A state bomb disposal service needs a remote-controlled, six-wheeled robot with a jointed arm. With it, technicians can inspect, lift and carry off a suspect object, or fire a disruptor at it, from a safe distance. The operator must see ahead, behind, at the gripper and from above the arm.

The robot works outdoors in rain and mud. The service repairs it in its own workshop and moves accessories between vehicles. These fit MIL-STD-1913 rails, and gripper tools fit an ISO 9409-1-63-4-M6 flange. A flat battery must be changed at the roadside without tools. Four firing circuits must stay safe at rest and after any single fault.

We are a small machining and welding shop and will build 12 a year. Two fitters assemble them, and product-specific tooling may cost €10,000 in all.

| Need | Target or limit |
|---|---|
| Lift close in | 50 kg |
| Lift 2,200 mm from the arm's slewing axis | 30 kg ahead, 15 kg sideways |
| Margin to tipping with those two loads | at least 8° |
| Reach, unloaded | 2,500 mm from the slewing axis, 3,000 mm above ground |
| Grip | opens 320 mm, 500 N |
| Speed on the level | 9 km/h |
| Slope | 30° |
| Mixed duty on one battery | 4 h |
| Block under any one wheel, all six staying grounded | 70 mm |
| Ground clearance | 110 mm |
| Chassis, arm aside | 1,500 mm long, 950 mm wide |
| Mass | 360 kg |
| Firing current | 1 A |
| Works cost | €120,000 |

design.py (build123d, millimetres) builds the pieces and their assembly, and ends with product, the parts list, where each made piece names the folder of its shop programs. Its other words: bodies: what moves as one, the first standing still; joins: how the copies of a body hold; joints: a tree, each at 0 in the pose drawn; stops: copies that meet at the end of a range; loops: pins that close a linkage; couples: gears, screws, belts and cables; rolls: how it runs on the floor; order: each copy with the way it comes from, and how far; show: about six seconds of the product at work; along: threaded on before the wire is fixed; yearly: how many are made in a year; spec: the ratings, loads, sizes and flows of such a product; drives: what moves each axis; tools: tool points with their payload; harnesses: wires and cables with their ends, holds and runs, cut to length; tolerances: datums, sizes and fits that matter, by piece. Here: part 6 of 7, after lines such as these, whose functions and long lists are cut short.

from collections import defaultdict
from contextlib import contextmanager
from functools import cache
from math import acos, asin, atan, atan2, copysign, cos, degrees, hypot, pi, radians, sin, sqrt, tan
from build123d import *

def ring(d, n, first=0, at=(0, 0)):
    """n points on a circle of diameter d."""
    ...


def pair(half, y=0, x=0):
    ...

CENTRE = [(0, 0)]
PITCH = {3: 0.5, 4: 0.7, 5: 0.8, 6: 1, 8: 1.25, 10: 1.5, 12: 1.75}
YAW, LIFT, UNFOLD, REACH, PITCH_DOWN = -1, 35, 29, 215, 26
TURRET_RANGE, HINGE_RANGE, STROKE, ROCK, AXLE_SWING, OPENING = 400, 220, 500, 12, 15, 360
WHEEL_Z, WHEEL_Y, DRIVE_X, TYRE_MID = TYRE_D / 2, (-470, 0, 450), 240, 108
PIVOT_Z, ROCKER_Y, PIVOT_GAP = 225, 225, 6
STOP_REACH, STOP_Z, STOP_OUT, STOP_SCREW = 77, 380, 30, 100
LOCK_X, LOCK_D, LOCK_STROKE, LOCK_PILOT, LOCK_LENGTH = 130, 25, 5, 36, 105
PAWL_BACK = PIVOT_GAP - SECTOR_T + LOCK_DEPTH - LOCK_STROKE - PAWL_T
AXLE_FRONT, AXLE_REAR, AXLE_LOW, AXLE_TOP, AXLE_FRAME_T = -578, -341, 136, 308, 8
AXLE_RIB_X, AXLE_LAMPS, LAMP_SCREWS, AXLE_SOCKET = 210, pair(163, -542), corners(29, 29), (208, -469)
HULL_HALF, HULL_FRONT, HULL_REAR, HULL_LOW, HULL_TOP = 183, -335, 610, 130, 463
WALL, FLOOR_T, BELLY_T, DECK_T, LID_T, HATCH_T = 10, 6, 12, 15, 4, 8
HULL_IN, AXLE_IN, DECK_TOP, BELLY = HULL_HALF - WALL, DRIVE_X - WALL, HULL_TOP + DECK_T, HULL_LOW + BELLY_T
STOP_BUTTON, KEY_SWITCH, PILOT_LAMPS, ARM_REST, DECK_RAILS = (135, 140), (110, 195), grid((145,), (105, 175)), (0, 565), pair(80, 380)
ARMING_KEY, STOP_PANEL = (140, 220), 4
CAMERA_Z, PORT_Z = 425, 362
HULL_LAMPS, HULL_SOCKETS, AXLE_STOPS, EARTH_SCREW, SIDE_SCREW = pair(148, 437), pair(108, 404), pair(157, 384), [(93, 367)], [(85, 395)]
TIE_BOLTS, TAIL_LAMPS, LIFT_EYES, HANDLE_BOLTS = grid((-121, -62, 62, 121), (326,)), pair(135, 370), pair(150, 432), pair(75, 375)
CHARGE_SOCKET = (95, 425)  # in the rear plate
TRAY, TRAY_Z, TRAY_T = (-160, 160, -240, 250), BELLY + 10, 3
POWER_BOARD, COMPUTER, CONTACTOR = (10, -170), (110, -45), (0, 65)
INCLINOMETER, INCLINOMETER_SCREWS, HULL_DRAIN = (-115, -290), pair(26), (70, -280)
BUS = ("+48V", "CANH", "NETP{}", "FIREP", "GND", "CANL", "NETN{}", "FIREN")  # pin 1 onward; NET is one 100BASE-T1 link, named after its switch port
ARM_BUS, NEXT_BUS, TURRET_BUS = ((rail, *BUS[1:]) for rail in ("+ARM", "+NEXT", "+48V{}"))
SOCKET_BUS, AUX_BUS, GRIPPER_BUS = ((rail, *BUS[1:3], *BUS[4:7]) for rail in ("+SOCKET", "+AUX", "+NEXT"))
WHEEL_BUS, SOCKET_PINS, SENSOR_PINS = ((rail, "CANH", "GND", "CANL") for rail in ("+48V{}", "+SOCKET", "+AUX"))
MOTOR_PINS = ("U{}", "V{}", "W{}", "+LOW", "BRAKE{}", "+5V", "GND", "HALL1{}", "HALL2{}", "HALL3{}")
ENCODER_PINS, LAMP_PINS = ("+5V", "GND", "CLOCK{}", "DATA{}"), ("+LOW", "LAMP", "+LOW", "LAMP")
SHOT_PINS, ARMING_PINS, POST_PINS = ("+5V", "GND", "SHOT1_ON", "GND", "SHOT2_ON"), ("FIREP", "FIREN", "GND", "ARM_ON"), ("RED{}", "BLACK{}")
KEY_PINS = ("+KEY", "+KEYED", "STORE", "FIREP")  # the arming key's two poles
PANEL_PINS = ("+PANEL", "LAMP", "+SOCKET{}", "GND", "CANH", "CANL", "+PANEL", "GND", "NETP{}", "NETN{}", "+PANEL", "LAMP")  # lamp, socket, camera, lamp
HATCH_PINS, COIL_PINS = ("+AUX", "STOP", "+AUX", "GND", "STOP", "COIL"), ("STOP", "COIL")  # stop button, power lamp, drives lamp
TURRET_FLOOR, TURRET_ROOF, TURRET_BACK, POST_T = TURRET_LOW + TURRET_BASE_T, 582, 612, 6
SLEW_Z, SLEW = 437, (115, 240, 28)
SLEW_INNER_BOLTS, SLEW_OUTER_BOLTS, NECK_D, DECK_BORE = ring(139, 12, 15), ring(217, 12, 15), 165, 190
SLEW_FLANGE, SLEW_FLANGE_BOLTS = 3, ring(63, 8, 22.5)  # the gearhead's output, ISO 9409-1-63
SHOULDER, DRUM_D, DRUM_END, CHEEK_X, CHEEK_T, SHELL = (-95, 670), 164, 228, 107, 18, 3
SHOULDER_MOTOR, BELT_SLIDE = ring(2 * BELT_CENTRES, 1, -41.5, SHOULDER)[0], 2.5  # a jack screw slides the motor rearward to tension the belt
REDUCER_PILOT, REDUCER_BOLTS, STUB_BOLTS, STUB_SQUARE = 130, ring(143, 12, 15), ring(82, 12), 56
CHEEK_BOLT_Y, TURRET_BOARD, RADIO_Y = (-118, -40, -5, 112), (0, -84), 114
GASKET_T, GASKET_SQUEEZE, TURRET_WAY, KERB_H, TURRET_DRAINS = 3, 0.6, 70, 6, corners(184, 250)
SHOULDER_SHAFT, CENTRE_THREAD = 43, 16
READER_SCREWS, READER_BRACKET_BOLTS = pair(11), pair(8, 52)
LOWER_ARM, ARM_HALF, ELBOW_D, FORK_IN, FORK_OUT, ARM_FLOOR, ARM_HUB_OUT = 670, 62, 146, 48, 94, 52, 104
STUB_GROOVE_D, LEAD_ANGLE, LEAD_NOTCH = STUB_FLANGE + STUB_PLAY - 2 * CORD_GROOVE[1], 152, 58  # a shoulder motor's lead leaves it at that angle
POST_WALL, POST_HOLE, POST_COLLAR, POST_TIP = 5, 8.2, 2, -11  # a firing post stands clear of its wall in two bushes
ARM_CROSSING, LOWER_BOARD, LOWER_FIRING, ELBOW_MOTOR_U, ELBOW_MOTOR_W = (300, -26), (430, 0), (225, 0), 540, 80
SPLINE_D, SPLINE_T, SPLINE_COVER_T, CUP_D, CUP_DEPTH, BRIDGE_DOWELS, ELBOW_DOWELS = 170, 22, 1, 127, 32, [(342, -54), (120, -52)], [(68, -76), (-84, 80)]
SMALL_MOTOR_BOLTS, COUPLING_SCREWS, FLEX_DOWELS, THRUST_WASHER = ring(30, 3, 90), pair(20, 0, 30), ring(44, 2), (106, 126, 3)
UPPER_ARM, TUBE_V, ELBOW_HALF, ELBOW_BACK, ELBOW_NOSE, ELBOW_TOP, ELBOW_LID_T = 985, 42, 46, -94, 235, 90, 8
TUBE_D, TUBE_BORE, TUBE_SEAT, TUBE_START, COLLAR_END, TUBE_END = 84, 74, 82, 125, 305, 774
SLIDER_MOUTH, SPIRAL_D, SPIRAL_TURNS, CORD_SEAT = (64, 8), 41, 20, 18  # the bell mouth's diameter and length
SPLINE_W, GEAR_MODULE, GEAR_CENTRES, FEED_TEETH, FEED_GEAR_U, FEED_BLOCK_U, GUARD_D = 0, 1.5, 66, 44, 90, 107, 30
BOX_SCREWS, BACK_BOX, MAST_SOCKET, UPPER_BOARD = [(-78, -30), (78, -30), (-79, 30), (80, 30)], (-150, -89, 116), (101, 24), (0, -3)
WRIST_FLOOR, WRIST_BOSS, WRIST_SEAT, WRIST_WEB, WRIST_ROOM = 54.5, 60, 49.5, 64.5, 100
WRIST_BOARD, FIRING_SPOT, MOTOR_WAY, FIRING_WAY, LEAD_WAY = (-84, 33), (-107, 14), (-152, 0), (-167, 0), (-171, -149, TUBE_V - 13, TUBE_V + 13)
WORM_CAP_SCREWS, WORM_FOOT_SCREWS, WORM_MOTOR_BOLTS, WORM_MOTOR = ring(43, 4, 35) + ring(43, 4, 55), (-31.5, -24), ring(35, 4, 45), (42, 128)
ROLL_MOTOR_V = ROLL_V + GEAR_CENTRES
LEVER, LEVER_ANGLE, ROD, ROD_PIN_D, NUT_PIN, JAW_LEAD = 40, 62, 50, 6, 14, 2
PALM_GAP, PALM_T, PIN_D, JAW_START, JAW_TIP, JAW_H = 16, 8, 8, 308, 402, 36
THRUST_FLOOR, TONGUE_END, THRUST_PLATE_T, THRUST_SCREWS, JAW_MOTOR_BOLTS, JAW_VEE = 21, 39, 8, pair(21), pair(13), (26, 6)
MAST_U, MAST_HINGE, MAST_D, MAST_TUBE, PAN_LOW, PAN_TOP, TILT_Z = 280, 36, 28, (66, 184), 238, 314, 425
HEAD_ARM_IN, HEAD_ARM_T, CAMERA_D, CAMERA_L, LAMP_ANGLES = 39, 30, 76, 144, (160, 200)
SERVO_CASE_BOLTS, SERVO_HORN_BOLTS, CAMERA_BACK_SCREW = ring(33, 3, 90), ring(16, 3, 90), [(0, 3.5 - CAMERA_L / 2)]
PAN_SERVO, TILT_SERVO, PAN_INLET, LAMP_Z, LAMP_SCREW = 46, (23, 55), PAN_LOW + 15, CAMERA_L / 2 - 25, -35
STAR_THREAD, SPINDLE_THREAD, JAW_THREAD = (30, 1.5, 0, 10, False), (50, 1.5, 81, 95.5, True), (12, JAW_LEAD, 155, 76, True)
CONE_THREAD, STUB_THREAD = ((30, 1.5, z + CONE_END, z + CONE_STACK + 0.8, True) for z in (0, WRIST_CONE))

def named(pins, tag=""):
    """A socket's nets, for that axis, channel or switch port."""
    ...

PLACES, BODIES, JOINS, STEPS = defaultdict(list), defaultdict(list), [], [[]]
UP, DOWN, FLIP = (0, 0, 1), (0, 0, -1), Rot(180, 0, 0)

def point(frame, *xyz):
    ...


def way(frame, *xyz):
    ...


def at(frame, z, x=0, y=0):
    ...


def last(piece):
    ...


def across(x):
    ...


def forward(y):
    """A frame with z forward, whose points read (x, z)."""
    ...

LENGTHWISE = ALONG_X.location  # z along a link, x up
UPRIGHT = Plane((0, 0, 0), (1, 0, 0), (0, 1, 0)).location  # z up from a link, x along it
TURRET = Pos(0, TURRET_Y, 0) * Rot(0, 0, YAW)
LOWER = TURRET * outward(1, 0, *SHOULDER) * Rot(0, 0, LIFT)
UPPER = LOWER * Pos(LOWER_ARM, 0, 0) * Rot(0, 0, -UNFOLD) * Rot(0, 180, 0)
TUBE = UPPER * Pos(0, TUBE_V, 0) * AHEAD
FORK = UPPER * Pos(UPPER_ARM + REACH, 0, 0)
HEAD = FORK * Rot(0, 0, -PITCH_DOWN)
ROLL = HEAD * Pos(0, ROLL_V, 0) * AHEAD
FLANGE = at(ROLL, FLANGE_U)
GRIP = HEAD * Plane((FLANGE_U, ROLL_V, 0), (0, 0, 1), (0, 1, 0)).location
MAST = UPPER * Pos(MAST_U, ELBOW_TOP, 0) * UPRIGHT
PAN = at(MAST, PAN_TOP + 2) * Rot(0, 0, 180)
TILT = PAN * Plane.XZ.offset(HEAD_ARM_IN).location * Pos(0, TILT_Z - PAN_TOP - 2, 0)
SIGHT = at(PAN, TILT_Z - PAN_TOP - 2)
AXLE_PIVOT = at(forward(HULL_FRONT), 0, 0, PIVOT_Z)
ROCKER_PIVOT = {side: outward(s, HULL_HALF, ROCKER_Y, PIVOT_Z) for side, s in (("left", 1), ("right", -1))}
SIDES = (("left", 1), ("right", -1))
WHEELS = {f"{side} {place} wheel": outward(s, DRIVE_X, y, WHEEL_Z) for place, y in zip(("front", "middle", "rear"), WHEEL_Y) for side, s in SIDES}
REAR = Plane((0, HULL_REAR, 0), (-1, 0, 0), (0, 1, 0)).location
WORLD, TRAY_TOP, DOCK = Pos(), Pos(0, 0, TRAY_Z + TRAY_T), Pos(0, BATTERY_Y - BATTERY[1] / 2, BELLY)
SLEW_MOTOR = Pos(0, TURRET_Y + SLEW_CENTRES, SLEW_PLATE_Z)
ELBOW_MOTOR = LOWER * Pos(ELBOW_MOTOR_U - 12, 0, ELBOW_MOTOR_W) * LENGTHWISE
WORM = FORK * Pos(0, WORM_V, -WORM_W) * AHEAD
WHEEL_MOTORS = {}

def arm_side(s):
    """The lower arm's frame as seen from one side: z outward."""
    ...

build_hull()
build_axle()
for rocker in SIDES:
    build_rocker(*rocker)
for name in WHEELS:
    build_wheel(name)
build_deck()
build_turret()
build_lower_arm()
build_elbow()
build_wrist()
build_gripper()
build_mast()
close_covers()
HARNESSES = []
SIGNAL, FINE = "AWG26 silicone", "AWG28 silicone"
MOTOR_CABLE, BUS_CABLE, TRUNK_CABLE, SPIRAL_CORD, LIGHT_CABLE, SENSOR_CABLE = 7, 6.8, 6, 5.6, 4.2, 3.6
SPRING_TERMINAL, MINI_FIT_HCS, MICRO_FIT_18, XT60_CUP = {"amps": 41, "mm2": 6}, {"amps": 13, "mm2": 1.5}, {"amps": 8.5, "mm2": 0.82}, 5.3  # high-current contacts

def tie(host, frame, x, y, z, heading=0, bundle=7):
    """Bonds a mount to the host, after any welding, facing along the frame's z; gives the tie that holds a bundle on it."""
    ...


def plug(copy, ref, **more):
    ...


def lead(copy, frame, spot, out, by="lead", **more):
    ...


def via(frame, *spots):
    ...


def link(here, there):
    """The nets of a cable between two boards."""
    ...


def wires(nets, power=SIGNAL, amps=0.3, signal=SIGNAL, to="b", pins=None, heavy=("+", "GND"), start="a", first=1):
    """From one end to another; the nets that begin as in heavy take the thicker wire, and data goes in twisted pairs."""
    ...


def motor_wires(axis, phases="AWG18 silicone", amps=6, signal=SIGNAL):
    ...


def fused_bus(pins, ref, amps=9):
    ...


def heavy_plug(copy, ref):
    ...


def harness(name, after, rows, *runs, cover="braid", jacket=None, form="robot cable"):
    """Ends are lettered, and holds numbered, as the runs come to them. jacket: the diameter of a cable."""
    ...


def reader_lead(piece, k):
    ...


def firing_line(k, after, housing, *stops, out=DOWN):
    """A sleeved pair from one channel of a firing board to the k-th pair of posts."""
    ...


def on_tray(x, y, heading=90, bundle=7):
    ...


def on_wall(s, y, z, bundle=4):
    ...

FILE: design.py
def wire_hull():
    main, slewing, ready, lid = "Power board-1", "Drive board-1", last("Lock nut M45"), Pos(0, 0, DECK_TOP + HATCH_T)
    for name, ref, x, end in (("Right rocker bus", "J3", -54, heavy_plug("Wheel board-1", "J1")), ("Left rocker bus", "J4", 62, heavy_plug("Wheel board-2", "J1"))):
        harness(name, ready, fused_bus(WHEEL_BUS, ref), [heavy_plug(main, ref), [x, -105, 205], on_tray(x, -50), on_tray(x, 40), [x * 0.8, 105, 208], end], jacket=BUS_CABLE)
    rows = [row for row in fused_bus(TURRET_BUS, "J5", 6) if not row[0].startswith(("NET", "FIRE"))]
    harness("Slewing bus", ready, rows, [heavy_plug(main, "J5"), [-72, -140, 232], [-76, -50, 235], heavy_plug(slewing, "J1")], jacket=BUS_CABLE)
    harness("Battery", ready, wires(("+BAT", "GND"), "AWG10 silicone", 28), [
        plug(main, "J1", mm2=XT60_CUP), [38, -105, 215], on_tray(45, -40, bundle=10), on_tray(45, 20, bundle=10), [34, 70, 172], on_tray(0, 140, bundle=10), on_tray(0, 190, bundle=10),
        lead("Battery dock-1", DOCK, (0, -30, 30), (0, -1, 0))], cover=None)
    harness("Charging", ready, wires(("+CHARGE", "GND"), "AWG14 silicone", 15), [
        lead("Charge socket-1", REAR, (*CHARGE_SOCKET, -20), DOWN, "solder"), [-120, 545, 400], on_wall(-1, 460, 345, 6), on_wall(-1, 350, 345, 6), [-110, 270, 325], [-35, 272, 280],
        lead("Battery dock-1", DOCK, (-22, -15, 63), UP)], cover=None)
    harness("Key switch", ready, wires(("KEY", "WAKE")), [
        lead("Battery dock-1", DOCK, (22, -15, 63), UP), [40, 275, 280], [140, 272, 335], on_wall(1, 235, 345, 2), [125, 195, 390], lead("Key switch-1", lid, (*KEY_SWITCH, -26), DOWN, "JST XH 2")], cover="twisted")
    harness("Arming key", ready, wires(KEY_PINS), [
        plug(main, "J15"), [100, -195, 235], on_wall(1, -130, 265, 3), on_wall(1, -20, 275, 3), on_wall(1, 90, 295, 3), on_wall(1, 190, 315, 3), [135, 255, 370],
        lead("Arming switch-1", lid, (*ARMING_KEY, -26), DOWN, "JST XH 4")], cover="yellow sleeve")
    harness("Inclinometer", ready, wires(SENSOR_PINS), [plug(main, "J16"), [-50, -260, 200], lead("Inclinometer-1", Pos(*INCLINOMETER, BELLY), (20, 0, 15), (1, 0, 0))], jacket=SENSOR_CABLE)
    harness("Contactor", ready, wires(("+48V", "+BAT"), "AWG10 silicone", 28), [plug(main, "J2", mm2=XT60_CUP), [10, -108, 212], on_tray(10, -40, bundle=10), lead("Contactor-1", WORLD, (0, CONTACTOR[1] - 22, 172), (0, -1, 0))], cover=None)
    harness("Contactor coil", ready, wires(COIL_PINS), [plug(main, "J9"), [-14, -112, 192], on_tray(-18, -40, bundle=2), lead("Contactor-1", WORLD, (-13.2, CONTACTOR[1] - 17.6, 166), (-0.6, -0.8, 0))], cover="twisted")
    harness("Computer", ready, wires(named(AUX_BUS, "_J10")), [plug(main, "J10"), [98, -152, 200], lead("Computer-1", WORLD, (COMPUTER[0], COMPUTER[1] - 50, 178), (0, -1, 0), "Micro-Fit 2x3")], jacket=LIGHT_CABLE)
    fork = on_wall(1, 60, 340)
    harness("Stop button", ready, [row for end, pins in zip("bcd", ((1, 2), (3, 4), (5, 6))) for row in wires(HATCH_PINS, pins=pins, to=end)],
        [plug(main, "J8", keyed="red housing"), [-20, -115, 235], [90, -150, 270], on_wall(1, -120, 290), on_wall(1, -20, 300), fork, lead("Stop contacts-1", lid, (*STOP_BUTTON, -48), DOWN, "screw")],
        *[[fork, lead(f"Pilot lamp-{k}", lid, (*spot, -24), DOWN, "solder")] for k, spot in enumerate(PILOT_LAMPS, 1)], cover="twisted")
    harness("Axle lock", ready, wires(named(MOTOR_PINS, "B"), "AWG22 silicone", 1, pins=(1, 2, 7, 8, 9), heavy=("U", "V")), [  # its two switches go to Hall inputs
        plug(slewing, "J5"), [-100, -115, 200], on_tray(-105, -160, bundle=4), on_tray(-80, -231, 0, 4), on_tray(50, -231, 0, 4), [115, -215, 175],
        lead("Lock case-1", WORLD, (LOCK_X, HULL_FRONT + WALL + LOCK_LENGTH, PIVOT_Z), (0, 1, 0))], cover="twisted")
    lamp, socket, camera, second_lamp = (1, 2), (3, 4, 5, 6), (7, 8, 9, 10), (11, 12)
    inside = forward(HULL_FRONT + WALL) * Rot(0, 180, 0)
    for k, (name, ref, s) in enumerate((("Right front panel", "J11", 1), ("Left front panel", "J12", -1)), 1):
        fork, nets = tie("Hull front-1", inside, 128 * s, 362, 0, 90, 4), named(PANEL_PINS, "_" + ref)
        runs = [
            [plug(main, ref, fitted_in_place=True), tie("Hull front-1", inside, 75 * s, 275, 0, 90, 4), *via(inside, (95 * s, 324, 24)), fork, lead(f"Hull lamp-{k}", inside, (-HULL_LAMPS[k - 1][0], HULL_LAMPS[0][1], 2), UP, "solder")],
            [fork, lead(f"Hull socket-{k}", inside, (-HULL_SOCKETS[k - 1][0], HULL_SOCKETS[0][1], 6), UP, "solder")],
            [fork, *via(inside, (100, 385, 22), (60, 415, 16)), lead("Driving camera-1", inside, (30, CAMERA_Z, 14), (1, 0, 0))],
        ]
        rows = wires(nets, pins=lamp) + wires(nets, pins=socket, to="c") + wires(nets, pins=camera, to="d") * (s > 0)
        harness(name, ready, rows, *runs[:2 + (s > 0)], cover=None)
    inside, nets = forward(HULL_REAR - WALL), named(PANEL_PINS, "_J13")
    first, second, third = (tie("Hull rear-1", inside, x, 346, 0, 0, 4) for x in (-150, -50, 90))
    harness("Rear panel", ready, wires(nets, pins=lamp) + wires(nets, pins=camera, to="c") + wires(nets, pins=second_lamp, to="d"),
        [plug(main, "J13", fitted_in_place=True), [-100, -175, 250], *[on_wall(-1, y, 300) for y in range(-100, 501, 120)], first, lead("Tail lamp-2", inside, (*TAIL_LAMPS[0], 2), UP, "solder")],
        [first, second, lead("Driving camera-2", inside, (0, CAMERA_Z - 15, 14), (0, -1, 0))],
        [second, third, lead("Tail lamp-1", inside, (*TAIL_LAMPS[1], 2), UP, "solder")])
    harness("Turret motor", "@deck", motor_wires("A"), [plug(slewing, "J4"), [-85, -5, 230], lead("Turret motor-1", SLEW_MOTOR, (-35, 0, -135), (-1, 0, 0))], jacket=MOTOR_CABLE)
    harness("Turret encoder", "@deck", wires(named(ENCODER_PINS, "A")), [plug(slewing, "J6"), [-100, -93, 300], [-62, -98, 385], reader_lead("Encoder reader", 1)], jacket=SENSOR_CABLE)


def wire_wheels():
    ready, axle = last("Lock nut M45"), "Wheel board-3"

    def wire_motor(wheel, driver, axis, heavy_way, light_way):
        (number, frame), (power, signals) = WHEEL_MOTORS[wheel], {"A": ("J4", "J6"), "B": ("J5", "J8")}[axis]
        tails, nets = [lead(f"Wheel motor-{number}", frame * Rot(0, 0, angle), (50, 0, z), (1, 0, 0)) for angle, z in ((0, -18), (0, -32))], named(MOTOR_PINS, axis)
        harness(wheel.capitalize(), ready, wires(nets[:3], "AWG10 silicone", 28, heavy=("U", "V", "W")), [plug(driver, power, out=list(UP), **SPRING_TERMINAL), *heavy_way, tails[0]], cover="twisted")
        harness(f"{wheel.capitalize()} signals", ready, wires(nets[3:]), [plug(driver, signals), *light_way, tails[1]], jacket=LIGHT_CABLE)

    for side, s in SIDES:
        pivot, driver = ROCKER_PIVOT[side], f"Wheel board-{2 if s > 0 else 1}"
        for place, fore in (("middle", -1), ("rear", 1)):
            x = s * fore
            rise = [[s * 56, 130, 232], [s * 60, 195, 244]] if fore < 0 else []
            heavy = via(pivot, (6 * x, 4, -85), (6 * x, 4, -30), (7 * x, 4, 18), (35 * x, 2, 42), (100 * x, -10, 40))
            light = via(pivot, (5 * x, -8, -85), (5 * x, -8, -30), (6 * x, -8, 18), (35 * x, -10, 38), (100 * x, -18, 28))
            wire_motor(f"{side} {place} wheel", driver, "B" if x > 0 else "A", rise + heavy, ([[s * 62 - 23, 135, 222], [s * 48, 200, 222]] if fore < 0 else []) + light)
        wire_motor(f"{side} front wheel", axle, "B" if s > 0 else "A", [[s * 75, -450, 225], [s * 175, -395, 250]], [[s * 75, -470, 235], [s * 160, -410, 255]])
    harness("Axle bus", ready, fused_bus(WHEEL_BUS, "J6"), [heavy_plug("Power board-1", "J6"), *via(AXLE_PIVOT, (0, 0, -85), (0, 0, 30), (-8, -5, 100)), heavy_plug(axle, "J1")], jacket=BUS_CABLE)
    roof = Pos(0, 0, AXLE_TOP - FLOOR_T) * Rot(0, 180, 0)
    harness("Axle socket", ready, wires(SOCKET_PINS), [plug(axle, "J3"), [15, -470, 265], tie("Axle top-1", roof, -120, AXLE_SOCKET[1], 0, 0, 4), [190, -469, 277], lead("Axle socket-1", Pos(*AXLE_SOCKET), (0, 0, AXLE_TOP - 12), DOWN, "solder")], jacket=LIGHT_CABLE)
    fork = tie("Axle top-1", roof, 0, -505, 0, 90, 3)
    right, left = ([tie("Axle top-1", roof, -x / 2, y + 10, 0, 0, 3), [x * 0.9, y + 10, 288], [x, y + 10, 310], lead(f"Lamp insert-{k}", PLACES["Lamp insert"][k - 1], (0, 0, 0), DOWN, "solder", after=f"Lamp housing-{k}")] for k, (x, y) in enumerate(AXLE_LAMPS, 1))
    harness("Axle lamps", ready, wires(LAMP_PINS, pins=(1, 2)) + wires(LAMP_PINS, pins=(3, 4), to="c"), [plug(axle, "J7", fitted_in_place=True), [5, -470, 270], fork, *right], [fork, *left], cover=None)


def wire_turret():
    driver, ready, kerb = "Drive board-2", "Shoulder motor-2", TURRET_FLOOR + KERB_H
    gland, outlet = ring(68, 1, LEAD_ANGLE, SHOULDER_MOTOR)[0], ring(2, 1, LEAD_ANGLE)[0]
    harness("Turret bus", ready, fused_bus(TURRET_BUS, "J7"), [
        heavy_plug("Power board-1", "J7"), *via(TURRET, (0, 0, 300), (-5, 0, 465), (-19, 0, 506)), tie("Turret kerb-1", TURRET, -43, 0, kerb), *via(TURRET, (-72, -20, 532), (-35, -48, 558)), heavy_plug(driver, "J1")])  # loose wires in a braid bear the twist
    harness("Radio", ready, wires(named(AUX_BUS, "_J14")), [
        plug("Power board-1", "J14"), *via(TURRET, (30, -12, 300), (10, 0, 465), (20, 0, 506)), tie("Turret kerb-1", TURRET, 43, 0, kerb, 0, 4), *via(TURRET, (75, 20, 506), (60, 66, 506)),
        lead("Radio-1", TURRET, (0, RADIO_Y - 18, 540), (0, -1, 0), "Micro-Fit 2x3")])
    for k, (side, s) in enumerate(SIDES, 1):
        ref, axis = ("J5", "B") if s > 0 else ("J4", "A")
        harness(f"{side.title()} shoulder motor", ready, motor_wires(axis), [plug(driver, ref), *via(TURRET, (56 * s, -45, 564)), lead(f"Shoulder motor-{k}", TURRET, (58 * s, *gland), (0, *outlet))], jacket=MOTOR_CABLE)
        harness(f"{side.title()} aerial", ready, [], [
            lead("Radio-1", TURRET, (55 * s, RADIO_Y, 550), (s, 0, 0), "SMA"), *via(TURRET, (125 * s, RADIO_Y, 550), (146 * s, 104, 582), (158 * s, 68, 616)),
            lead(f"Aerial-{k}", PLACES["Aerial"][k - 1], (0, 0, -16), DOWN, "SMA")], cover=None)
        HARNESSES[-1]["cables"] = [{"kind": "RG316 coax", "d": 2.5, "from": "a", "to": "b"}]
    harness("Shoulder encoder", "Encoder reader-2", wires(named(ENCODER_PINS, "A")), [
        plug(driver, "J6", after=ready), *via(TURRET, (80, -96, 530), (130, -92, 540)), tie("Turret cheek-1", TURRET * across(0), -95, 575, CHEEK_X + CHEEK_T, 120, 3),
        *via(TURRET, (160, -125, 615), (170, -150, 670)), reader_lead("Encoder reader", 2)], jacket=SENSOR_CABLE)


def wire_arm():
    lower, upper, wrist = (f"Arm board-{k}" for k in (1, 2, 3))
    right, trunk = arm_side(-1), wires(link(named(NEXT_BUS, "_J2"), named(BUS, "_J1")), "AWG20 silicone", 4.5)

    def in_cheek(u, v, bundle=5):
        return tie("Right arm cheek-1", right, u, v, ARM_FLOOR, 0, bundle)

    def on_spline(angle, heading, d=148):
        return tie("Spline cover-1", UPPER, *ring(d, 1, angle)[0], SPLINE_W + SPLINE_T + SPLINE_COVER_T, heading, 5) | {"after": upper}

    def on_block(y, seat=21, heading=0):
        return tie("Feed block-1", UPPER, (FEED_BLOCK_U + TUBE_START) / 2, y, seat, heading, 5) | {"after": upper}

    harness("Shoulder bus", "Encoder reader-2", wires(link(named(ARM_BUS), named(BUS, "_J1")), "AWG18 silicone", 7.3), [
        plug("Drive board-2", "J2", after="Shoulder motor-2", **MICRO_FIT_18), *via(TURRET, (-8, -72, 549), (-28, -90, 539), (-60, -99, 535), (-125, -85, 530)), tie("Turret base-1", TURRET, -170, -85, TURRET_FLOOR, 0, 5),
        *via(TURRET, (-186, -80, 560), (-205, -92, 635)), *via(right, (0, 0, 192), (0, 0, 140), (0, 0, 85)), in_cheek(50, 0), in_cheek(170, 0), in_cheek(310, 0), plug(lower, "J1", **MICRO_FIT_18)], jacket=TRUNK_CABLE)
    harness("Elbow motor", "@elbow drive", motor_wires("A", amps=7.3), [
        plug(lower, "J4", **MICRO_FIT_18), *via(right, (345, -14, 72), (315, 15, 80)), *via(LOWER, (*ARM_CROSSING, -50), (*ARM_CROSSING, 50), (330, -10, 78)), lead("Elbow motor-1", ELBOW_MOTOR, (0, 0, -150), DOWN)], jacket=MOTOR_CABLE)
    harness("Elbow encoder", "@elbow drive", wires(named(ENCODER_PINS, "A")), [
        plug(lower, "J6"), *via(right, (490, -24, 86)), in_cheek(550, -12, 3), *via(right, (605, -11, 58), (630, -30, 58)), reader_lead("Elbow reader", 1)], jacket=SENSOR_CABLE)
    harness("Elbow bus", "@elbow drive", trunk, [
        plug(lower, "J2", **MICRO_FIT_18), in_cheek(585, 4), *via(right, (645, 0, 84)), *via(UPPER, (0, 0, 62), (-6, -4, 36), (-30, -18, 30)), on_spline(210, 50),
        *via(UPPER, (-82, -57, 29), (-108, -64, 22)), plug(upper, "J1", fitted_in_place=True, **MICRO_FIT_18)])
    fork = on_spline(120, -25)
    harness("Telescope motor", upper, motor_wires("B", "AWG22 silicone", 3.6, FINE) + wires(named(ENCODER_PINS, "B"), FINE, signal=FINE, start="c", first=len(MOTOR_PINS) + 1), [
        plug(upper, "J5"), *via(UPPER, (-108, 66, 8), (-92, 66, 27)), fork, *via(UPPER, (6, 26, 27), (40, 0, 27)), on_spline(0, 0), *via(UPPER, (94, 2, 31)), on_block(-8),
        *via(UPPER, (165, TUBE_V - GEAR_CENTRES, 31)), lead("Feed motor-1", UPPER, (192, TUBE_V - GEAR_CENTRES, 18), (-1, 0, 1))],
        [plug(upper, "J8"), *via(UPPER, (-120, 50, 18), (-96, 67, 22)), fork])
    start, end = TUBE_START + 32, UPPER_ARM + REACH - 225
    on_push_tube = {"tie": "Push tube-1", "at": point(TUBE, -15.8, 0, end + 25), "along": way(TUBE, 0, 0, 1), "after": "Screw guard-1"}
    coil = [(*ring(SPIRAL_D, 1, 180 - 45 * k)[0], start + (end - start) * k / (8 * SPIRAL_TURNS)) for k in range(8 * SPIRAL_TURNS)]
    # The cord is heat-set with its turns closed, so it pulls at every reach and keeps them even; lying on the guard it stays over 2 clear of the slider's bore
    harness("Telescope bus", "@right wrist cheek", trunk, [
        plug(upper, "J2", after=upper, **MICRO_FIT_18), *via(UPPER, (-105, 58, 24), (-76, 54, 33), (-20, 48, 34), (20, 28, 32)), on_spline(12, -12, 106), *via(UPPER, (73, 9, 30), (94, 13, 30)), on_block(23, CORD_SEAT, 28),
        *via(TUBE, *coil), on_push_tube, *via(FORK, (-166, 40, 35), (-160, 38, 60)), plug(wrist, "J1", fitted_in_place=True, **MICRO_FIT_18)], jacket=SPIRAL_CORD, form="PUR spiral robot cable")
    harness("Lower shots", "@elbow drive", wires(SHOT_PINS, FINE, signal=FINE), [
        plug(lower, "J7"), *via(right, (400, -22, 88), (335, -15, 88), (305, 18, 72)), *via(LOWER, (294, -28, -50), (294, -28, 50), (275, -12, 80)), plug("Firing board-1", "J1")], cover="yellow sleeve")
    harness("Lower arming", "@elbow drive", wires(ARMING_PINS), [
        plug(lower, "J9"), *via(right, (390, -30, 82), (330, -24, 84), (297, 14, 72)), *via(LOWER, (296, -20, -50), (296, -20, 50), (275, 6, 84)), plug("Firing board-1", "J4")], cover="red sleeve")
    for k, v in enumerate((18, 31), 1):
        held = tie("Left arm cheek-1", LOWER, 320, v, ARM_FLOOR, 0, 3)
        firing_line(k, "@elbow drive", "Arm cover-1", *via(LOWER, (275, v, 78)), held, *via(LOWER, (380, 24 + 4 * k, 66), (460, 24 + 4 * k, 90), (470 + 18 * k, 27, 92)), out=(0, 2, -3))


def wire_wrist():
    wrist, ready, onward = "Arm board-3", "Wrist encoder ring-1", named(GRIPPER_BUS, "_J2")
    thin = wires(onward, "AWG22 silicone", 2, FINE)

    def crossing(hole, du=0, dv=0):
        return via(FORK, *[(hole[0] + du, hole[1] + dv, w) for w in (WRIST_FLOOR, 0, -WRIST_FLOOR)])

    harness("Wrist motor", ready, motor_wires("A", "AWG22 silicone", 3.6, FINE), [
        plug(wrist, "J4", fitted_in_place=True), *crossing(MOTOR_WAY, 1, 2.5), *via(FORK, (-152, 14, -74)), lead("Worm motor-1", WORM, (0, -WORM_MOTOR[0] / 2, MOTOR_WAY[0]), (0, -1, 0))], cover=None)
    harness("Wrist encoder", ready, wires(named(ENCODER_PINS, "A"), FINE, signal=FINE), [plug(wrist, "J6"), *via(FORK, (-42, -8, 86), (-31, -28, 74)), reader_lead("Encoder reader", 3)], cover=None)
    harness("Roll motor", ready, motor_wires("B", "AWG24 silicone", 2.4, FINE), [
        plug(wrist, "J5"), *via(FORK, (-12, 25, 82), (-3, 6, 68)), *via(HEAD, (-6, 4, 30), (-12, 4, 10)), lead("Roll motor-1", HEAD, (-14, ROLL_MOTOR_V - 20, 0), (0, -1, 0))], cover=None)
    harness("Roll encoder", ready, wires(named(ENCODER_PINS, "B"), FINE, signal=FINE), [
        plug(wrist, "J8"), *via(FORK, (-32, 8, 88), (-9, 1, 70)), *via(HEAD, (-13, 0, 32), (-24, 6, 12)), lead("Roll motor-1", HEAD, (-26, ROLL_MOTOR_V - 20, 0), (0, -1, 0))], cover=None)
    harness("Slip ring", ready, wires(named(NEXT_BUS, "_J2"), "AWG22 silicone", 2, FINE, pins=(1, 2, 3, 5, 6, 7)), [
        plug(wrist, "J2"), *via(FORK, (0, 40, 82), (6, 8, 84), (3, -4, 62)), *via(HEAD, (-6, -6, 30), (-22, -8, 12), (-31, -20, 4)), lead("Slip ring-1", ROLL, (0, 0, -18), DOWN)], cover=None)
    loop = [(*ring(30, 1, 72 * k)[0], 29 + 1.5 * k) for k in range(7)]  # long enough to unplug outside the spindle
    harness("Gripper", ready, thin, [lead("Slip ring rotor-1", ROLL, (0, 0, 22), UP), *via(ROLL, *loop), lead("Jaw motor-1", FLANGE, (0, 0, -80), DOWN, "JST XH 6")], cover=None)
    harness("Gripper camera", "Gripper camera-1", wires(onward, signal=FINE, pins=(1, 3, 4, 6)), [
        lead("Jaw motor-1", FLANGE, (0, 16, -10), (0, 1, 3), after="Gripper collar-1"), *via(FLANGE, (0, 18.5, 10), (0, 19, 26)), *via(GRIP, (4, 38, 30), (40, 36, 38), (50, 34, 56)),
        lead("Gripper camera-1", GRIP, (0, 48, PALM_GAP + PALM_T + 40), (0, -1, 0), "M8 4", exit=way(GRIP, 1, 0, 0), fitted_in_place=True)], cover="sleeve")
    feed, runs = plug(wrist, "J3", fitted_in_place=True, after=ready), []
    pods = {-1: "Left socket pod-1", 1: "Right socket pod-1"}
    over = [*via(FORK, (-160, 30, 80)), *crossing(MOTOR_WAY, -3.5, -1), *via(FORK, (-168, 18, -80))]
    for k, (s, way_there) in enumerate(((-1, over), (1, via(FORK, (-160, 48, 80)))), 1):
        runs.append([feed, *way_there, *via(FORK, (-168, 36, 97 * s)), lead(f"Arm socket-{k}", PLACES["Arm socket"][k - 1], (0, 0, -6), DOWN, "solder", after=pods[s])])
    harness("Wrist sockets", last("Black post"), [row for end in "bc" for row in wires(SOCKET_BUS, signal=FINE, pins=(1, 2, 4, 5), to=end)], *runs, cover="twisted")
    harness("Wrist shots", ready, wires(SHOT_PINS, FINE, signal=FINE), [
        plug(wrist, "J7", fitted_in_place=True), *via(FORK, (-100, 8, 92), (-158, 2, 82)), *crossing(FIRING_WAY, 1, -2), *via(FORK, (-156, -2, -80), (-128, 1, -88)), plug("Firing board-2", "J1")], cover="yellow sleeve")
    harness("Wrist arming", ready, wires(ARMING_PINS, FINE, signal=FINE), [
        plug(wrist, "J9", fitted_in_place=True), *via(FORK, (-112, 1, 86), (-145, -2, 76)), *crossing(MOTOR_WAY, 1, -3), *via(FORK, (-142, 0, -78), (-132, 22, -90)), plug("Firing board-2", "J4")], cover="red sleeve")
    firing_line(3, ready, pods[-1], *via(FORK, (-150, 20, -88), (-172, 26, -90)))
    firing_line(4, ready, pods[1], *via(FORK, (-152, 6, -86), (-166, 1, -72)), *crossing(FIRING_WAY, -1, 2)[::-1], *via(FORK, (-174, 16, 80), (-174, 30, 94)))


def wire_mast():
    nets, socket, ready = named(SOCKET_BUS, "_J3"), PLACES["Mast socket"][0], "@camera head"
    thin = wires(nets, signal=FINE)
    harness("Mast feed", "@elbow drive", thin, [plug("Arm board-2", "J3"), *via(UPPER, (-120, -58, 10), (-130, 0, 8), (-128, 80, 16)), lead("Mast socket-1", socket, (0, 0, -9), DOWN, "solder", pitch=1.2)], jacket=SENSOR_CABLE)
    harness("Mast lead", "@back box", thin, [
        lead("Mast socket-1", socket, (0, 0, 13), UP, "M12 8", fitted_in_place=True), *[tie("Elbow housing-1", UPPER * UPRIGHT, u, -MAST_SOCKET[1], ELBOW_TOP, 0, 4) for u in (40, 170)],
        tie("Mast foot-1", MAST * UPRIGHT * FLIP, 0, 9.5, 20, 30, 4), *via(MAST, (-5, -30, 110), (-45, -15, 225), (-30, 0, PAN_INLET), (-10, 0, PAN_INLET)), lead("Head servo-1", MAST, (0, 0, PAN_TOP - 6 - PAN_SERVO), DOWN)], jacket=SENSOR_CABLE)
    harness("Camera head", ready, thin, [
        lead("Head servo horn-1", PAN, (0, 0, 0), UP), *via(PAN, (0, -10, 12), (0, -HEAD_ARM_IN - 4, 12)), lead("Tilt servo-1", TILT, (0, -20 - TILT_SERVO[1], 17), (0, -1, 0), "solder", after="@pan unit")], cover=None)
    harness("Zoom camera", ready, wires(nets, signal=FINE, pins=(1, 3, 4, 6)), [
        lead("Tilt servo horn-1", SIGHT, (0, 2 - HEAD_ARM_IN, 0), (0, 1, 0)), *via(SIGHT, (0, -28, -12), (12, -26, -25), (-10, -26, -42)), lead("Zoom block-1", SIGHT, (0, -21, -60), (0, -1, 2), "solder", after="Camera shell-1")], cover=None)
    for k, s in enumerate((1, -1), 1):  # they are plugged in before the zoom block is pushed home
        harness(f"Mast lamp {k}", f"Mast lamp-{k}", wires(LAMP_PINS[:2], FINE, signal=FINE), [
            lead(f"Mast lamp-{k}", PLACES["Mast lamp"][k - 1], (0, 0, -5), DOWN), *via(SIGHT, (-21, 14 * s, 58), (-16, 22 * s, 48), (-25, 14 * s, 25), (-28, 4 * s, 0), (-26, 13 * s, -25)),
            lead("Zoom block-1", SIGHT, (-22, 5 * s, -55), (-1, 0, 0), "JST GH 2", exit=way(SIGHT, 0, 0, 1))], cover=None)


wire_hull()
wire_wheels()
wire_turret()
wire_arm()
wire_wrist()
wire_mast()


# ---------------------------------------------------------------- pieces
GREEN, BLACK, BARE, STEEL = "#4f6141 paint", "#1d1f23 paint", "aluminium", "bright steel"
AL, SHEET_AL, HARD_AL, ALLOY, C45, BRONZE, INOX = "aluminium 6061-T6", "aluminium 5052-H32", "aluminium 7075-T6", "alloy steel 42CrMo4", "steel C45", "phosphor bronze", "stainless steel 304"


def thread(d, points, z0, z1, male=False, pitch=None):
    return [{"male": male, "d": d, "pitch": pitch or PITCH[d], "from": [x, y, z0], "to": [x, y, z1]} for x, y in points]


def made(material, finish, *names):
    return {name: {"folder": name.lower().replace(" ", "_"), "material": material, "finish": finish} for name in names}


def bought(what, material, finish, grams, threads=()):
    return {"bought": what, "material": material, "finish": finish, "grams": grams, **({"threads": threads} if threads else {})}


def bought_bearing(name, what, grams):
    return {f"{name} {part}": bought(what, "bearing steel", "ground steel", round(grams * share)) for part, share in (("outer", 0.65), ("inner", 0.35))}


def gear_motor(name, what, grams, shaft_grams, threads=(), output="shaft"):
    return {name: bought(what, "steel", "blackened steel", grams - shaft_grams, threads), f"{name} {output}": bought(what, "steel", STEEL, shaft_grams)}


def bought_screw(form, _, size):
    norm, grade = {"Cap": ("ISO4762", "12.9"), "Button": ("ISO7380", "10.9"), "Set": ("ISO4026", "45H")}[form]
    return {"bought": f"{norm} {size}", "material": f"alloy steel {grade}", "finish": "zinc steel"}


# 42CrMo4 comes quenched and tempered to 30 HRC. Gears, screws, guides and bushes are greased.
# Screws and nuts are set with threadlocker, which also seals their holes; covers without a cord are bedded in sealant. Neither is drawn
SMALL_FACE = thread(3, SMALL_MOTOR_BOLTS, 0, -7)
SLEWING_RING = "bolted crossed roller bearing 115 x 240 x 28, static 135 kN"
CYCLOID = "hollow cycloidal reducer 155 with output bearing, 133 to 1, 780 N m at 2.5 rpm, peak 1150 N m, emergency 2300 N m"  # a blow on the arm slips its clutch at 1400
STRAIN_WAVE = "strain wave reducer, high-torque cup set 50, 160 to 1, 1096 N m average, peak 1534 N m"
WORM_SET = "worm gear set, module 3, 30 to 1, centres 57: hardened and ground worm, throated wheel, with machined ends and bore"
BEVEL_BOX = "bevel gearbox 1 to 1 with hollow output, 15 N m"
FEED_SCREW = "rolled ball screw 14 x 4 with machined end and threaded nut, static 8 kN"
LOCK = "locking actuator 48 V 40 W with self-locking screw and signal switches for open and locked, 3 kN, guided rod 25 with wiper"
SLIP_RING = "capsule slip ring 22, two ways of 10 A and two data pairs"
HEAD_SERVO = "pan actuator 40 x 54, 48 V 10 W, strain wave 100 to 1, 3 N m, with driver, absolute encoder and slip ring"
TILT_DRIVE = "flat worm-drive servo 95 x 40 x 23, 48 V 10 W, 3 N m, with driver, absolute encoder and leads through its output"
PIECES = {
    **made(SHEET_AL, GREEN, "Hull floor", "Hull front", "Hull rear", "Hull side", "Hatch lid", "Port cover", "Axle floor", "Axle back", "Axle frame", "Axle top", "Axle end", "Axle rib", "Axle lid", "Turret hood", "Turret panel"),
    **made(AL, GREEN, "Deck", "Lamp visor", "Tow boss", "Axle stop", "Stop post", "Lamp housing", "Rocker", "Battery door", "Turret base", "Turret cheek", "Front post", "Rear post", "Arm bridge", "Left arm cheek", "Right arm cheek"),
    **made(AL, GREEN, "Hub ring", "Arm cover", "Plain arm cover", "Accessory block", "Elbow cap", "Elbow housing", "Elbow lid", "Outer tube", "Tube gland", "Wrist base", "Left wrist cheek", "Right wrist cheek", "Left wrist cover", "Right wrist cover"),
    **made(AL, GREEN, "Left socket pod", "Right socket pod", "Worm cap", "Head", "Head lid", "Head can", "Pinion cover", "Roll ring"),
    **made(AL, "#46543c anodised aluminium", "Sliding tube"),
    **made(C45, GREEN, "Drive housing"),
    **made("mild steel S235", GREEN, "Rocker cover"),
    **made(AL, BLACK, "Rim", "Rim ring", "Can cap", "Mast heel", "Mast tube", "Mast sleeve", "Pan housing", "Head yoke", "Head arm", "Head arm cover", "Camera shell", "Camera back", "Rail packing"),
    **made(HARD_AL, BLACK, "Gripper collar", "Palm", "Inner link", "Outer link", "Jaw carrier", "Jaw", "Nose block", "Cable stub", "Roll spindle", "Star nut", "Mast foot"),
    **made(AL, BARE, "Tray", "Front tie", "Battery guide", "Door hook", "Jack block", "Slewing plate", "Slewing post", "Turret neck", "Turret kerb", "Turret tie", "Reader bracket", "Elbow motor mount", "Feed block", "Screw guard", "Push tube", "Worm motor mount"),
    **made(ALLOY, "blackened steel", "Trunnion", "Shoulder stub", "Elbow hub", "Flexspline ring", "Clamp ring", "Elbow shaft", "Elbow quill", "Elbow axle", "Drive stub", "Jaw screw", "Thrust plate", "Clutch cone", "Pinion shaft"),
    **made(ALLOY, "nickel", "Lock pawl", "Lock sector"),
    **made(ALLOY, GREEN, "Wheel hub"),
    **made(ALLOY, BLACK, "Spoke disc"),
    **made(ALLOY, "blackened steel", "Slewing gear", "Slewing pinion", "Roll pinion", "Roll gear", "Clutch hub", "Clutch plate", "Palm pin", "Jaw pin"),
    **made(C45, "blackened steel", "Feed pinion", "Feed gear", "Backing washer", "Bearing retainer", "Pivot housing"),
    **made(INOX, "stainless steel", "Jaw rod", "Spline cover"),
    **made(BRONZE, "bronze", "Pivot bush", "Jaw nut", "Telescope key"),
    **made("phenolic laminate", "brown plastic", "Front guide", "Rear guide", "Thrust washer"),
    **made("PA12", GREEN, "Left fairing", "Right fairing", "Back box"),
    **made("rubber NBR", "black rubber", "Jaw pad", "Hood gasket"),

    **made("FR4", "green plastic", "Drive board", "Wheel board", "Arm board", "Firing board", "Power board"),
    **{name: bought_screw(*name.split()) for name in PLACES if " screw M" in name},
    "Stop screw": bought("fully threaded socket screw M10 x 100", INOX, "stainless steel", 62, thread(10, CENTRE, 0, -STOP_SCREW, True)),
    "Thin nut M4": {"bought": "ISO4035 M4"},
    "Thin nut M8": {"bought": "ISO4035 M8"},
    "Thin nut M10": {"bought": "ISO4035 M10"},
    "Thin nut M12": {"bought": "ISO4035 M12"},
    "Fine nut M12": {"bought": "ISO4035 M12x1.5"},
    "Insert M5": {"bought": "INSERT M5x8"},
    "Camera plug": bought("sealing plug for a 24 hole", "rubber NBR", "black rubber", 2),
    "Rod pin": {"bought": "ISO2338 6x30"},
    "Pull dowel": bought("hardened pull dowel ISO 8735 6 x 20", "steel", "ground steel", 4),
    "End washer": bought("washer DIN 440 6.6 x 22 x 2", "steel", "zinc steel", 5),
    "Stop washer": bought("washer DIN 9021 10.5 x 30 x 2.5", "steel", "zinc steel", 12),
    "Axle buffer": bought("bump stop 30 x 15, 90 Shore A, 8 kN, with M8 stud", "polyurethane rubber", "black rubber", 24, thread(8, CENTRE, 0, -12, True)),
    "Cable bush": bought("rubber cable bush for a 7 hole", "rubber NBR", "black rubber", 0.2),
    **{f"Dowel {size}": bought(f"hardened dowel pin ISO 8734 {size}", "steel", "ground steel", grams) for size, grams in (("6x14", 3), ("8x20", 8))},
    "Washer M5": {"bought": "ISO7089 M5"},
    "Screw plug": bought("screw plug DIN 908 M22 x 1.5", "steel", "zinc steel", 52, thread(22, CENTRE, 0, -14, True, 1.5)),
    "Door latch": bought("toggle latch with safety catch, 2 kN", INOX, "stainless steel", 70),
    "Door buffer": bought("rubber buffer 30 x 17, M6", "rubber", "black rubber", 20, thread(6, CENTRE, 0, 7)),
    "Pilot lamp": bought("sealed LED pilot lamp M8, 48 V 0.5 W", "brass", "nickel", 7, thread(8, CENTRE, 0, -24, True)),
    "Arm cushion": bought("self-adhesive rubber pad 100 x 85 x 7", "rubber NBR", "black rubber", 70),
    "Gap pad": bought("self-adhesive thermal gap pad 18 x 30, 5 W/mK", "silicone", "grey rubber", 8),
    "Vent membrane": bought("self-adhesive waterproof vent membrane 49 on a polyester carrier", "PET", "black plastic", 0.5),
    "Roll key": bought("parallel key DIN 6885-3 6 x 4 x 12", C45, STEEL, 2),
    "Lamp grommet": bought("rubber grommet bush 6 x 9 x 6, EPDM", "rubber", "black rubber", 0.5),
    "Tie mount": bought("bonded cable tie mount 12 x 12", "nylon", "black plastic", 0.3),
    "Board spacer": bought("spacer sleeve 3.2 x 6 x 5", "nylon", "white plastic", 0.2),
    "Lock nut M30": bought("lock nut KM6, M30 x 1.5", "steel", STEEL, 43, thread(30, CENTRE, 0, 7, pitch=1.5)),
    "Lock nut M45": bought("lock nut KM9, M45 x 1.5", "steel", STEEL, 120, thread(45, CENTRE, 0, 10, pitch=1.5)),
    "Lock nut M50": bought("lock nut KM10, M50 x 1.5", "steel", STEEL, 150, thread(50, CENTRE, 0, 11, pitch=1.5)),
    "Disc spring": bought("nested pair of disc springs DIN 2093 63 x 31 x 2.5, free height 6.75, set to 14.4 kN", "spring steel", "blackened steel", 93),
    "Wave spring": bought("wave spring 71 x 36, free height 8, 650 N at a height of 5, 970 N at 3.5", "spring steel", "blackened steel", 30),
    "Clutch lining": bought("friction lining 70 x 35 x 1", "friction composite", "brown plastic", 6),
    **bought_bearing("Wheel bearing", "sealed tapered wheel bearing 30 x 55 x 17", 170),
    **bought_bearing("Elbow bearing", "sealed ball bearing 61816, 80 x 100 x 10", 150),
    **bought_bearing("Axle bearing", "sealed ball bearing 61810, 50 x 65 x 7", 52),
    **bought_bearing("Shaft bearing", "sealed ball bearing 61804, 20 x 32 x 7", 18),
    **bought_bearing("Feed bearing", "double row angular contact bearing 3001, 12 x 28 x 12", 32),
    **bought_bearing("Wrist bearing", "sealed ball bearing 61910-2RS, 50 x 72 x 12, static 11.8 kN", 130),
    **bought_bearing("Worm bearing", "taper roller bearing 30202, 15 x 35 x 11.75, static 14 kN", 55),
    **bought_bearing("Roll bearing", "thin section bearing 61910, 50 x 72 x 12", 130),
    **bought_bearing("Tail bearing", "thin section bearing 61809, 45 x 58 x 7", 40),
    **bought_bearing("Jaw bearing", "sealed ball bearing 608-2RS, 8 x 22 x 7", 12),
    "Thrust bearing": bought("needle thrust bearing AXK 1528 with two washers, 15 x 28 x 4, static 36 kN", "bearing steel", "ground steel", 11),
    "Worm": bought(WORM_SET, "case-hardened steel 16MnCr5, 60 HRC", "ground steel", 240),
    "Worm wheel": bought(WORM_SET, "aluminium bronze CuAl10Ni", "bronze", 540),
    "Worm shim": bought("pack of shim rings DIN 988 25 x 35, 0.2 to 1.5 thick in steps of 0.05", "steel", STEEL, 4),
    "Slewing outer ring": bought(SLEWING_RING, "bearing steel", "ground steel", 3971),
    "Slewing inner ring": bought(SLEWING_RING, "bearing steel", "ground steel", 2829, thread(8, SLEW_INNER_BOLTS, SLEW[2], 0)),
    "Wheel seal": bought("shaft seal 40 x 55 x 7", "rubber NBR", "black rubber", 14),
    "Pivot seal": bought("axial lip seal 70 x 92, fitted width 6", "rubber NBR", "black rubber", 10),
    "Grease nipple": bought("grease nipple DIN 71412 A, M6", "steel", "zinc steel", 3, thread(6, CENTRE, 0, -5.5, True)),
    "Turret seal": bought("shaft seal 165 x 190 x 12", "rubber NBR", "black rubber", 130),
    "Roll seal": bought("shaft seal 55 x 68 x 8", "rubber NBR", "black rubber", 16),
    "Wrist seal": bought("shaft seal 48 x 62 x 7", "rubber NBR", "black rubber", 14),
    "Door seal": bought("O-ring of 2.5 cord, 970 long", "rubber NBR", "black rubber", 6),
    "Wiper": bought("rod wiper seal 68 x 78 x 7", "rubber NBR", "black rubber", 18),
    "Hatch seal": bought("O-ring of 2.5 cord, 1620 long", "rubber NBR", "black rubber", 10),
    "Axle seal": bought("O-ring of 2.5 cord, 930 long", "rubber NBR", "black rubber", 6),
    "Rim seal": bought("O-ring 190 x 2.5", "rubber NBR", "black rubber", 4),
    "Stub seal": bought("O-ring 105 x 2.5", "rubber NBR", "black rubber", 2),
    "Tyre valve": bought("angled tubeless tyre valve for an 8.5 hole", "rubber", "black rubber", 14),
    "Tyre": bought("lugged tubeless tyre 16 x 6.50-8", "rubber", "#35363a rubber", 4300),
    **gear_motor("Wheel motor", "brushless wheel gear motor 100 x 117, 48 V 1200 W, planetary 25 to 1, 90 N m at 28 A, with spring brake and Hall sensors", 5300, 120, output="output"),
    **gear_motor("Turret motor", "brushless gear motor 48 V 250 W, planetary 400 to 1, 260 N m, flange on taper rollers for 8 kN, with spring brake and Hall sensors", 7400, 1000),
    **gear_motor("Shoulder motor", "brushless gear motor 48 V 250 W, planetary 12 to 1, 8 N m, with spring brake and Hall sensors", 2100, 130),
    **gear_motor("Elbow motor", "brushless gear motor 48 V 300 W, planetary 15 to 1, 8.5 N m, with spring brake and Hall sensors", 1400, 17, SMALL_FACE),
    **gear_motor("Feed motor", "brushless gear motor 48 V 150 W, planetary 14 to 1, 2.7 N m, with spring brake, Hall sensors and multi-turn absolute encoder", 520, 13, SMALL_FACE),
    **gear_motor("Worm motor", "brushless gear motor 48 V 150 W, planetary 156 to 1, 15 N m, with spring brake and Hall sensors", 880, 16, thread(4, WORM_MOTOR_BOLTS, 0, -7)),
    **gear_motor("Roll motor", "brushless gear motor 48 V 100 W, planetary 156 to 1, 28 N m, with spring brake, Hall sensors and multi-turn absolute encoder", 1300, 40, thread(4, SMALL_MOTOR_BOLTS, 0, -7)),
    **gear_motor("Jaw motor", "brushless gear motor 48 V 80 W, planetary 86 to 1, 8 N m, with driver, force sensing and a fused lead for the camera", 450, 16, thread(3, JAW_MOTOR_BOLTS, 0, -7)),
    "Shoulder reducer": bought(CYCLOID, "steel", "blackened steel", 3900, thread(4, READER_BRACKET_BOLTS, 162, 154)),
    "Shoulder reducer output": bought(CYCLOID, "steel", STEEL, 1700, thread(8, STUB_BOLTS, ARM_HUB_OUT + 1, ARM_HUB_OUT + 17)),
    "Shoulder reducer input": bought(CYCLOID, "steel", STEEL, 300),
    "Reducer pulley": bought("timing pulley HTD 5M, 48 teeth, two flanges, keyed bore 40", "aluminium", BARE, 140),
    "Clutch pulley": bought("timing pulley HTD 5M, 48 teeth, bore 35", "steel", STEEL, 400),
    "Belt": bought("timing belt HTD 630-5M-15", "rubber", "black rubber", 38),
    "Circular spline": bought(STRAIN_WAVE, "cast iron", "grey steel", 1550),
    "Flexspline": bought(STRAIN_WAVE, "alloy steel", STEEL, 630),
    "Wave generator": bought(STRAIN_WAVE, "bearing steel", STEEL, 1020),
    "Bevel gearbox": bought(BEVEL_BOX, "aluminium", BARE, 330),
    "Bevel input": bought(BEVEL_BOX, "steel", STEEL, 27),
    "Bevel output": bought(BEVEL_BOX, "steel", STEEL, 90),
    "Slip coupling": bought("overload slip coupling 26 x 60, 9.5 N m", "steel", STEEL, 190, [{"male": False, "d": 4, "pitch": PITCH[4], "from": [0, 13, z], "to": [0, 3, z]} for z, _ in COUPLING_SCREWS]),
    "Lead screw": bought(FEED_SCREW, "steel", STEEL, 600, thread(10, CENTRE, FEED_GEAR_U - 6, FEED_GEAR_U + 0.5, True)),
    "Lead nut": bought(FEED_SCREW, "steel", STEEL, 80, thread(22, CENTRE, 24, 38, True, 1.5)),
    "Lock case": bought(LOCK, "steel", "blackened steel", 1300),
    "Lock pin": bought(LOCK, "steel", STEEL, 160, thread(5, CENTRE, -WALL - PAWL_BACK - 2, -WALL - PAWL_BACK + 10)),
    "Slip ring": bought(SLIP_RING, "plastic", "black plastic", 18),
    "Slip ring rotor": bought(SLIP_RING, "plastic", "black plastic", 6),
    "Head servo": bought(HEAD_SERVO, "aluminium", BLACK, 210, thread(3, SERVO_CASE_BOLTS, 0, -7)),
    "Tilt servo": bought(TILT_DRIVE, "aluminium", BLACK, 200, thread(3, SERVO_CASE_BOLTS, 0, -7)),
    "Tilt servo horn": bought(TILT_DRIVE, "steel", STEEL, 35, thread(3, SERVO_HORN_BOLTS, 8, 0)),
    "Head servo horn": bought(HEAD_SERVO, "steel", STEEL, 35, thread(3, SERVO_HORN_BOLTS, 8, 0)),
    "Encoder reader": bought("absolute magnetic encoder reader 5 V, 18 bit", "plastic", "black plastic", 8),
    "Elbow reader": bought("absolute magnetic encoder reader 5 V, 18 bit, with its sensor in a nose", "plastic", "black plastic", 9),
    "Turret encoder ring": bought("magnetic encoder track 110 x 120 x 7", "stainless steel", "blackened steel", 90),
    "Shoulder encoder ring": bought("magnetic encoder track 28 x 40 x 6", "stainless steel", "blackened steel", 28),
    "Elbow encoder ring": bought("magnetic encoder track 82 x 102 x 2", "stainless steel", "blackened steel", 40),
    "Wrist encoder ring": bought("magnetic encoder track 50 x 61 x 5", "stainless steel", "blackened steel", 35),
    "Battery": bought("slide-in lithium battery pack 48 V 50 Ah with protection, thermistor, 30 A fuse, a 15 A charging input, and an output switched by a key input", "cells", "#23304a plastic", 24000),
    "Battery dock": bought("blind-mate drawer connector on its foot, four contacts of 50 A and two for signals", "plastic", "black plastic", 220),
    "Charge socket": bought("square-flange charging socket with cap, 60 V 23 A", "aluminium", BLACK, 60),
    "Computer": bought("rugged computer 48 V 15 W with CAN, audio and single-pair Ethernet", "aluminium", BLACK, 520),
    "Contactor": bought("sealed DC contactor 100 A, coil 48 V", "plastic", "black plastic", 190),
    "Inclinometer": bought("two-axis inclinometer 48 V 0.5 W with CAN, 0.1 degree", "aluminium", BLACK, 90),
    "Drain valve": bought("one-way drain valve M12", "nylon", "black plastic", 2, thread(12, CENTRE, BELLY_T, 0, True)),
    "Radio": bought("data and video radio 48 V 10 W", "aluminium", "dark grey paint", 380),
    "Aerial": bought("whip aerial on a spring base", "steel", "black rubber", 380, thread(12, CENTRE, 0, -16, True)),
    "Tray mount": bought("rubber buffer 20 x 10, M6", "rubber", "black rubber", 14, thread(6, CENTRE, 0, -8, True) + thread(6, CENTRE, TRAY_Z - BELLY, 2)),
    "Driving camera": bought("wide-angle colour and infrared camera 48 V 3 W", "aluminium", BLACK, 160),
    "Gripper camera": bought("colour camera with two lamps 48 V 5 W", "aluminium", BLACK, 220),
    "Zoom block": bought("zoom block camera 48 V 5 W with microphone and lamp outputs", "aluminium", BLACK, 260, thread(3, pair(15), 0, 7)),
    "Camera window": bought("glass disc 44 x 2", "glass", "clear", 8),
    "Mast lamp": bought("LED spot lamp 48 V 3 W", "aluminium", BLACK, 55),
    "Lamp insert": bought("flanged LED lamp insert 32, 48 V 6 W", "aluminium", "chrome", 35),
    "Hull lamp": bought("twin LED lamp 48 V 3 W", "aluminium", "#2c3628 paint", 40, thread(10, CENTRE, 0, -WALL - 2, True)),
    "Tail lamp": bought("red and white LED lamp 48 V 2 W", "plastic", "red plastic", 30, thread(10, CENTRE, 0, -WALL - 2, True)),
    "Hull socket": bought("square-flange accessory socket with cap", "aluminium", BLACK, 25),
    "Axle socket": bought("round accessory socket M20 with cap", "stainless steel", "stainless steel", 90, thread(20, CENTRE, 0, -12, True, 1.5)),
    "Arm socket": bought("round accessory socket M12 with cap", "aluminium", "nickel", 25, thread(12, CENTRE, 0, -6, True)),
    "Red post": bought("spring firing terminal with M4 stud and red cap", "brass", "red plastic", 6, thread(4, CENTRE, 0, POST_TIP, True)),
    "Black post": bought("spring firing terminal with M4 stud and black cap", "brass", "black plastic", 6, thread(4, CENTRE, 0, POST_TIP, True)),
    "Post bush": bought("insulating shoulder bush 4.2 x 8, collar 15 x 2", "nylon", "black plastic", 0.5),
    "Stop button": bought("emergency stop button 22 mm, head 40, for panels of 1 to 6", "plastic", "red plastic", 35, thread(22, CENTRE, -1, -16, True, 1)),
    "Key switch": bought("sealed key switch M12, 1 A", "stainless steel", "stainless steel", 22, thread(12, CENTRE, 0, -19, True, 1.5)),
    "Arming switch": bought("sealed key switch M12, two poles, 2 A, key free only when off", "stainless steel", "stainless steel", 22, thread(12, CENTRE, 0, -19, True, 1.5)),
    "Stop contacts": bought("contact block 2 NC 10 A with ring nut", "plastic", "yellow plastic", 35, thread(22, CENTRE, -STOP_PANEL, -18, pitch=1)),
    "Arm rest": bought("rubber bump stop 110 x 48 x 54, M8", "rubber", "black rubber", 330, thread(8, CENTRE, 0, -14, True)),
    "Eye bolt": bought("eye bolt DIN 580 M10", "steel", GREEN, 110, thread(10, CENTRE, 0, -17, True)),
    "Handle": bought("bow handle 150, M6", "stainless steel", "stainless steel", 170, thread(6, pair(HANDLE_BOLTS[1][0]), 0, 13)),
    "Rail": bought("accessory rail MIL-STD-1913, 290 long", "aluminium", BLACK, 105),
    "Clamp lever": bought("clamping lever M6", "zinc", "nickel", 35, thread(6, CENTRE, 0, 8, True)),
    "Mast socket": bought("panel socket M12, 8 poles", "brass", "nickel", 14, thread(12, CENTRE, 0, -9, True, 1.5)),
}
for name, (d, pitch, start, end, male) in {"Star nut": STAR_THREAD, "Drive stub": STUB_THREAD, "Pinion shaft": CONE_THREAD, "Jaw screw": JAW_THREAD}.items():
    PIECES[name]["threads"] = thread(d, CENTRE, start, end, male, pitch)
PIECES["Turret motor shaft"]["threads"] = thread(6, SLEW_FLANGE_BOLTS, SLEW_FLANGE, SLEW_FLANGE - 14)
PIECES["Shoulder motor shaft"]["threads"] = thread(6, CENTRE, SHOULDER_SHAFT, SHOULDER_SHAFT - CENTRE_THREAD)
PIECES["Jaw nut"]["threads"] = [{"male": False, "d": JAW_THREAD[0], "pitch": JAW_LEAD, "from": [0, 10, 0], "to": [0, -10, 0]}]

# ---------------------------------------------------------------- motion
JOINTS, COUPLES, LOOPS, DRIVES = [], [], [], []


def joint(name, carrier, body, frame, span=None, kind="hinge", **more):
    JOINTS.append({"name": name, "type": kind, "on": carrier, "moves": body, "at": point(frame, 0, 0, 0), "axis": way(frame, 0, 0, 1), **({"range": span} if span else {}), **more})


def rotor(body, carrier, frame, leader, ratio, between, **more):
    joint(body, carrier, body, frame)
    COUPLES.append({"follows": body, "drive": leader, **({"ratio": ratio} if ratio else {}), "between": between, **more})


def drive(name, case, output, rated, peak, speed, brake=True):
    DRIVES.append({"joint": name, "by": [case, output], "rated": rated, "peak": peak, "speed": speed, "brake": brake})


# Axle and rockers swing freely: the uneven ground is the load that moves them
joint("front axle", "hull", "axle", AXLE_PIVOT, [-AXLE_SWING, AXLE_SWING], holds_by="load")
joint("axle lock", "hull", "lock pin", at(AXLE_PIVOT, -WALL, LOCK_X), [0, LOCK_STROKE], "slide")
drive("axle lock", "Lock case-1", "Lock pin-1", 3000, 4000, 3, brake=False)  # its screw locks itself; 550 N m on the axle push back with 2400 N at most
for side, s in SIDES:
    joint(f"{side} rocker", "hull", f"{side} rocker", ROCKER_PIVOT[side], [-ROCK, ROCK], holds_by="load")
for name, frame in WHEELS.items():
    joint(name, "axle" if "front" in name else f"{name.split()[0]} rocker", name, Pos(at(frame, TYRE_MID).position) * LENGTHWISE)
    drive(name, f"Wheel motor-{WHEEL_MOTORS[name][0]}", f"Wheel motor output-{WHEEL_MOTORS[name][0]}", 90, 120, 756)  # up 30 degrees the rockers load the rear wheels, which give 86 N m at a grip of 0.8
joint("turret", "hull", "turret", at(TURRET, SLEW_Z + SLEW[2] / 2), [-TURRET_RANGE / 2 - YAW, TURRET_RANGE / 2 - YAW])
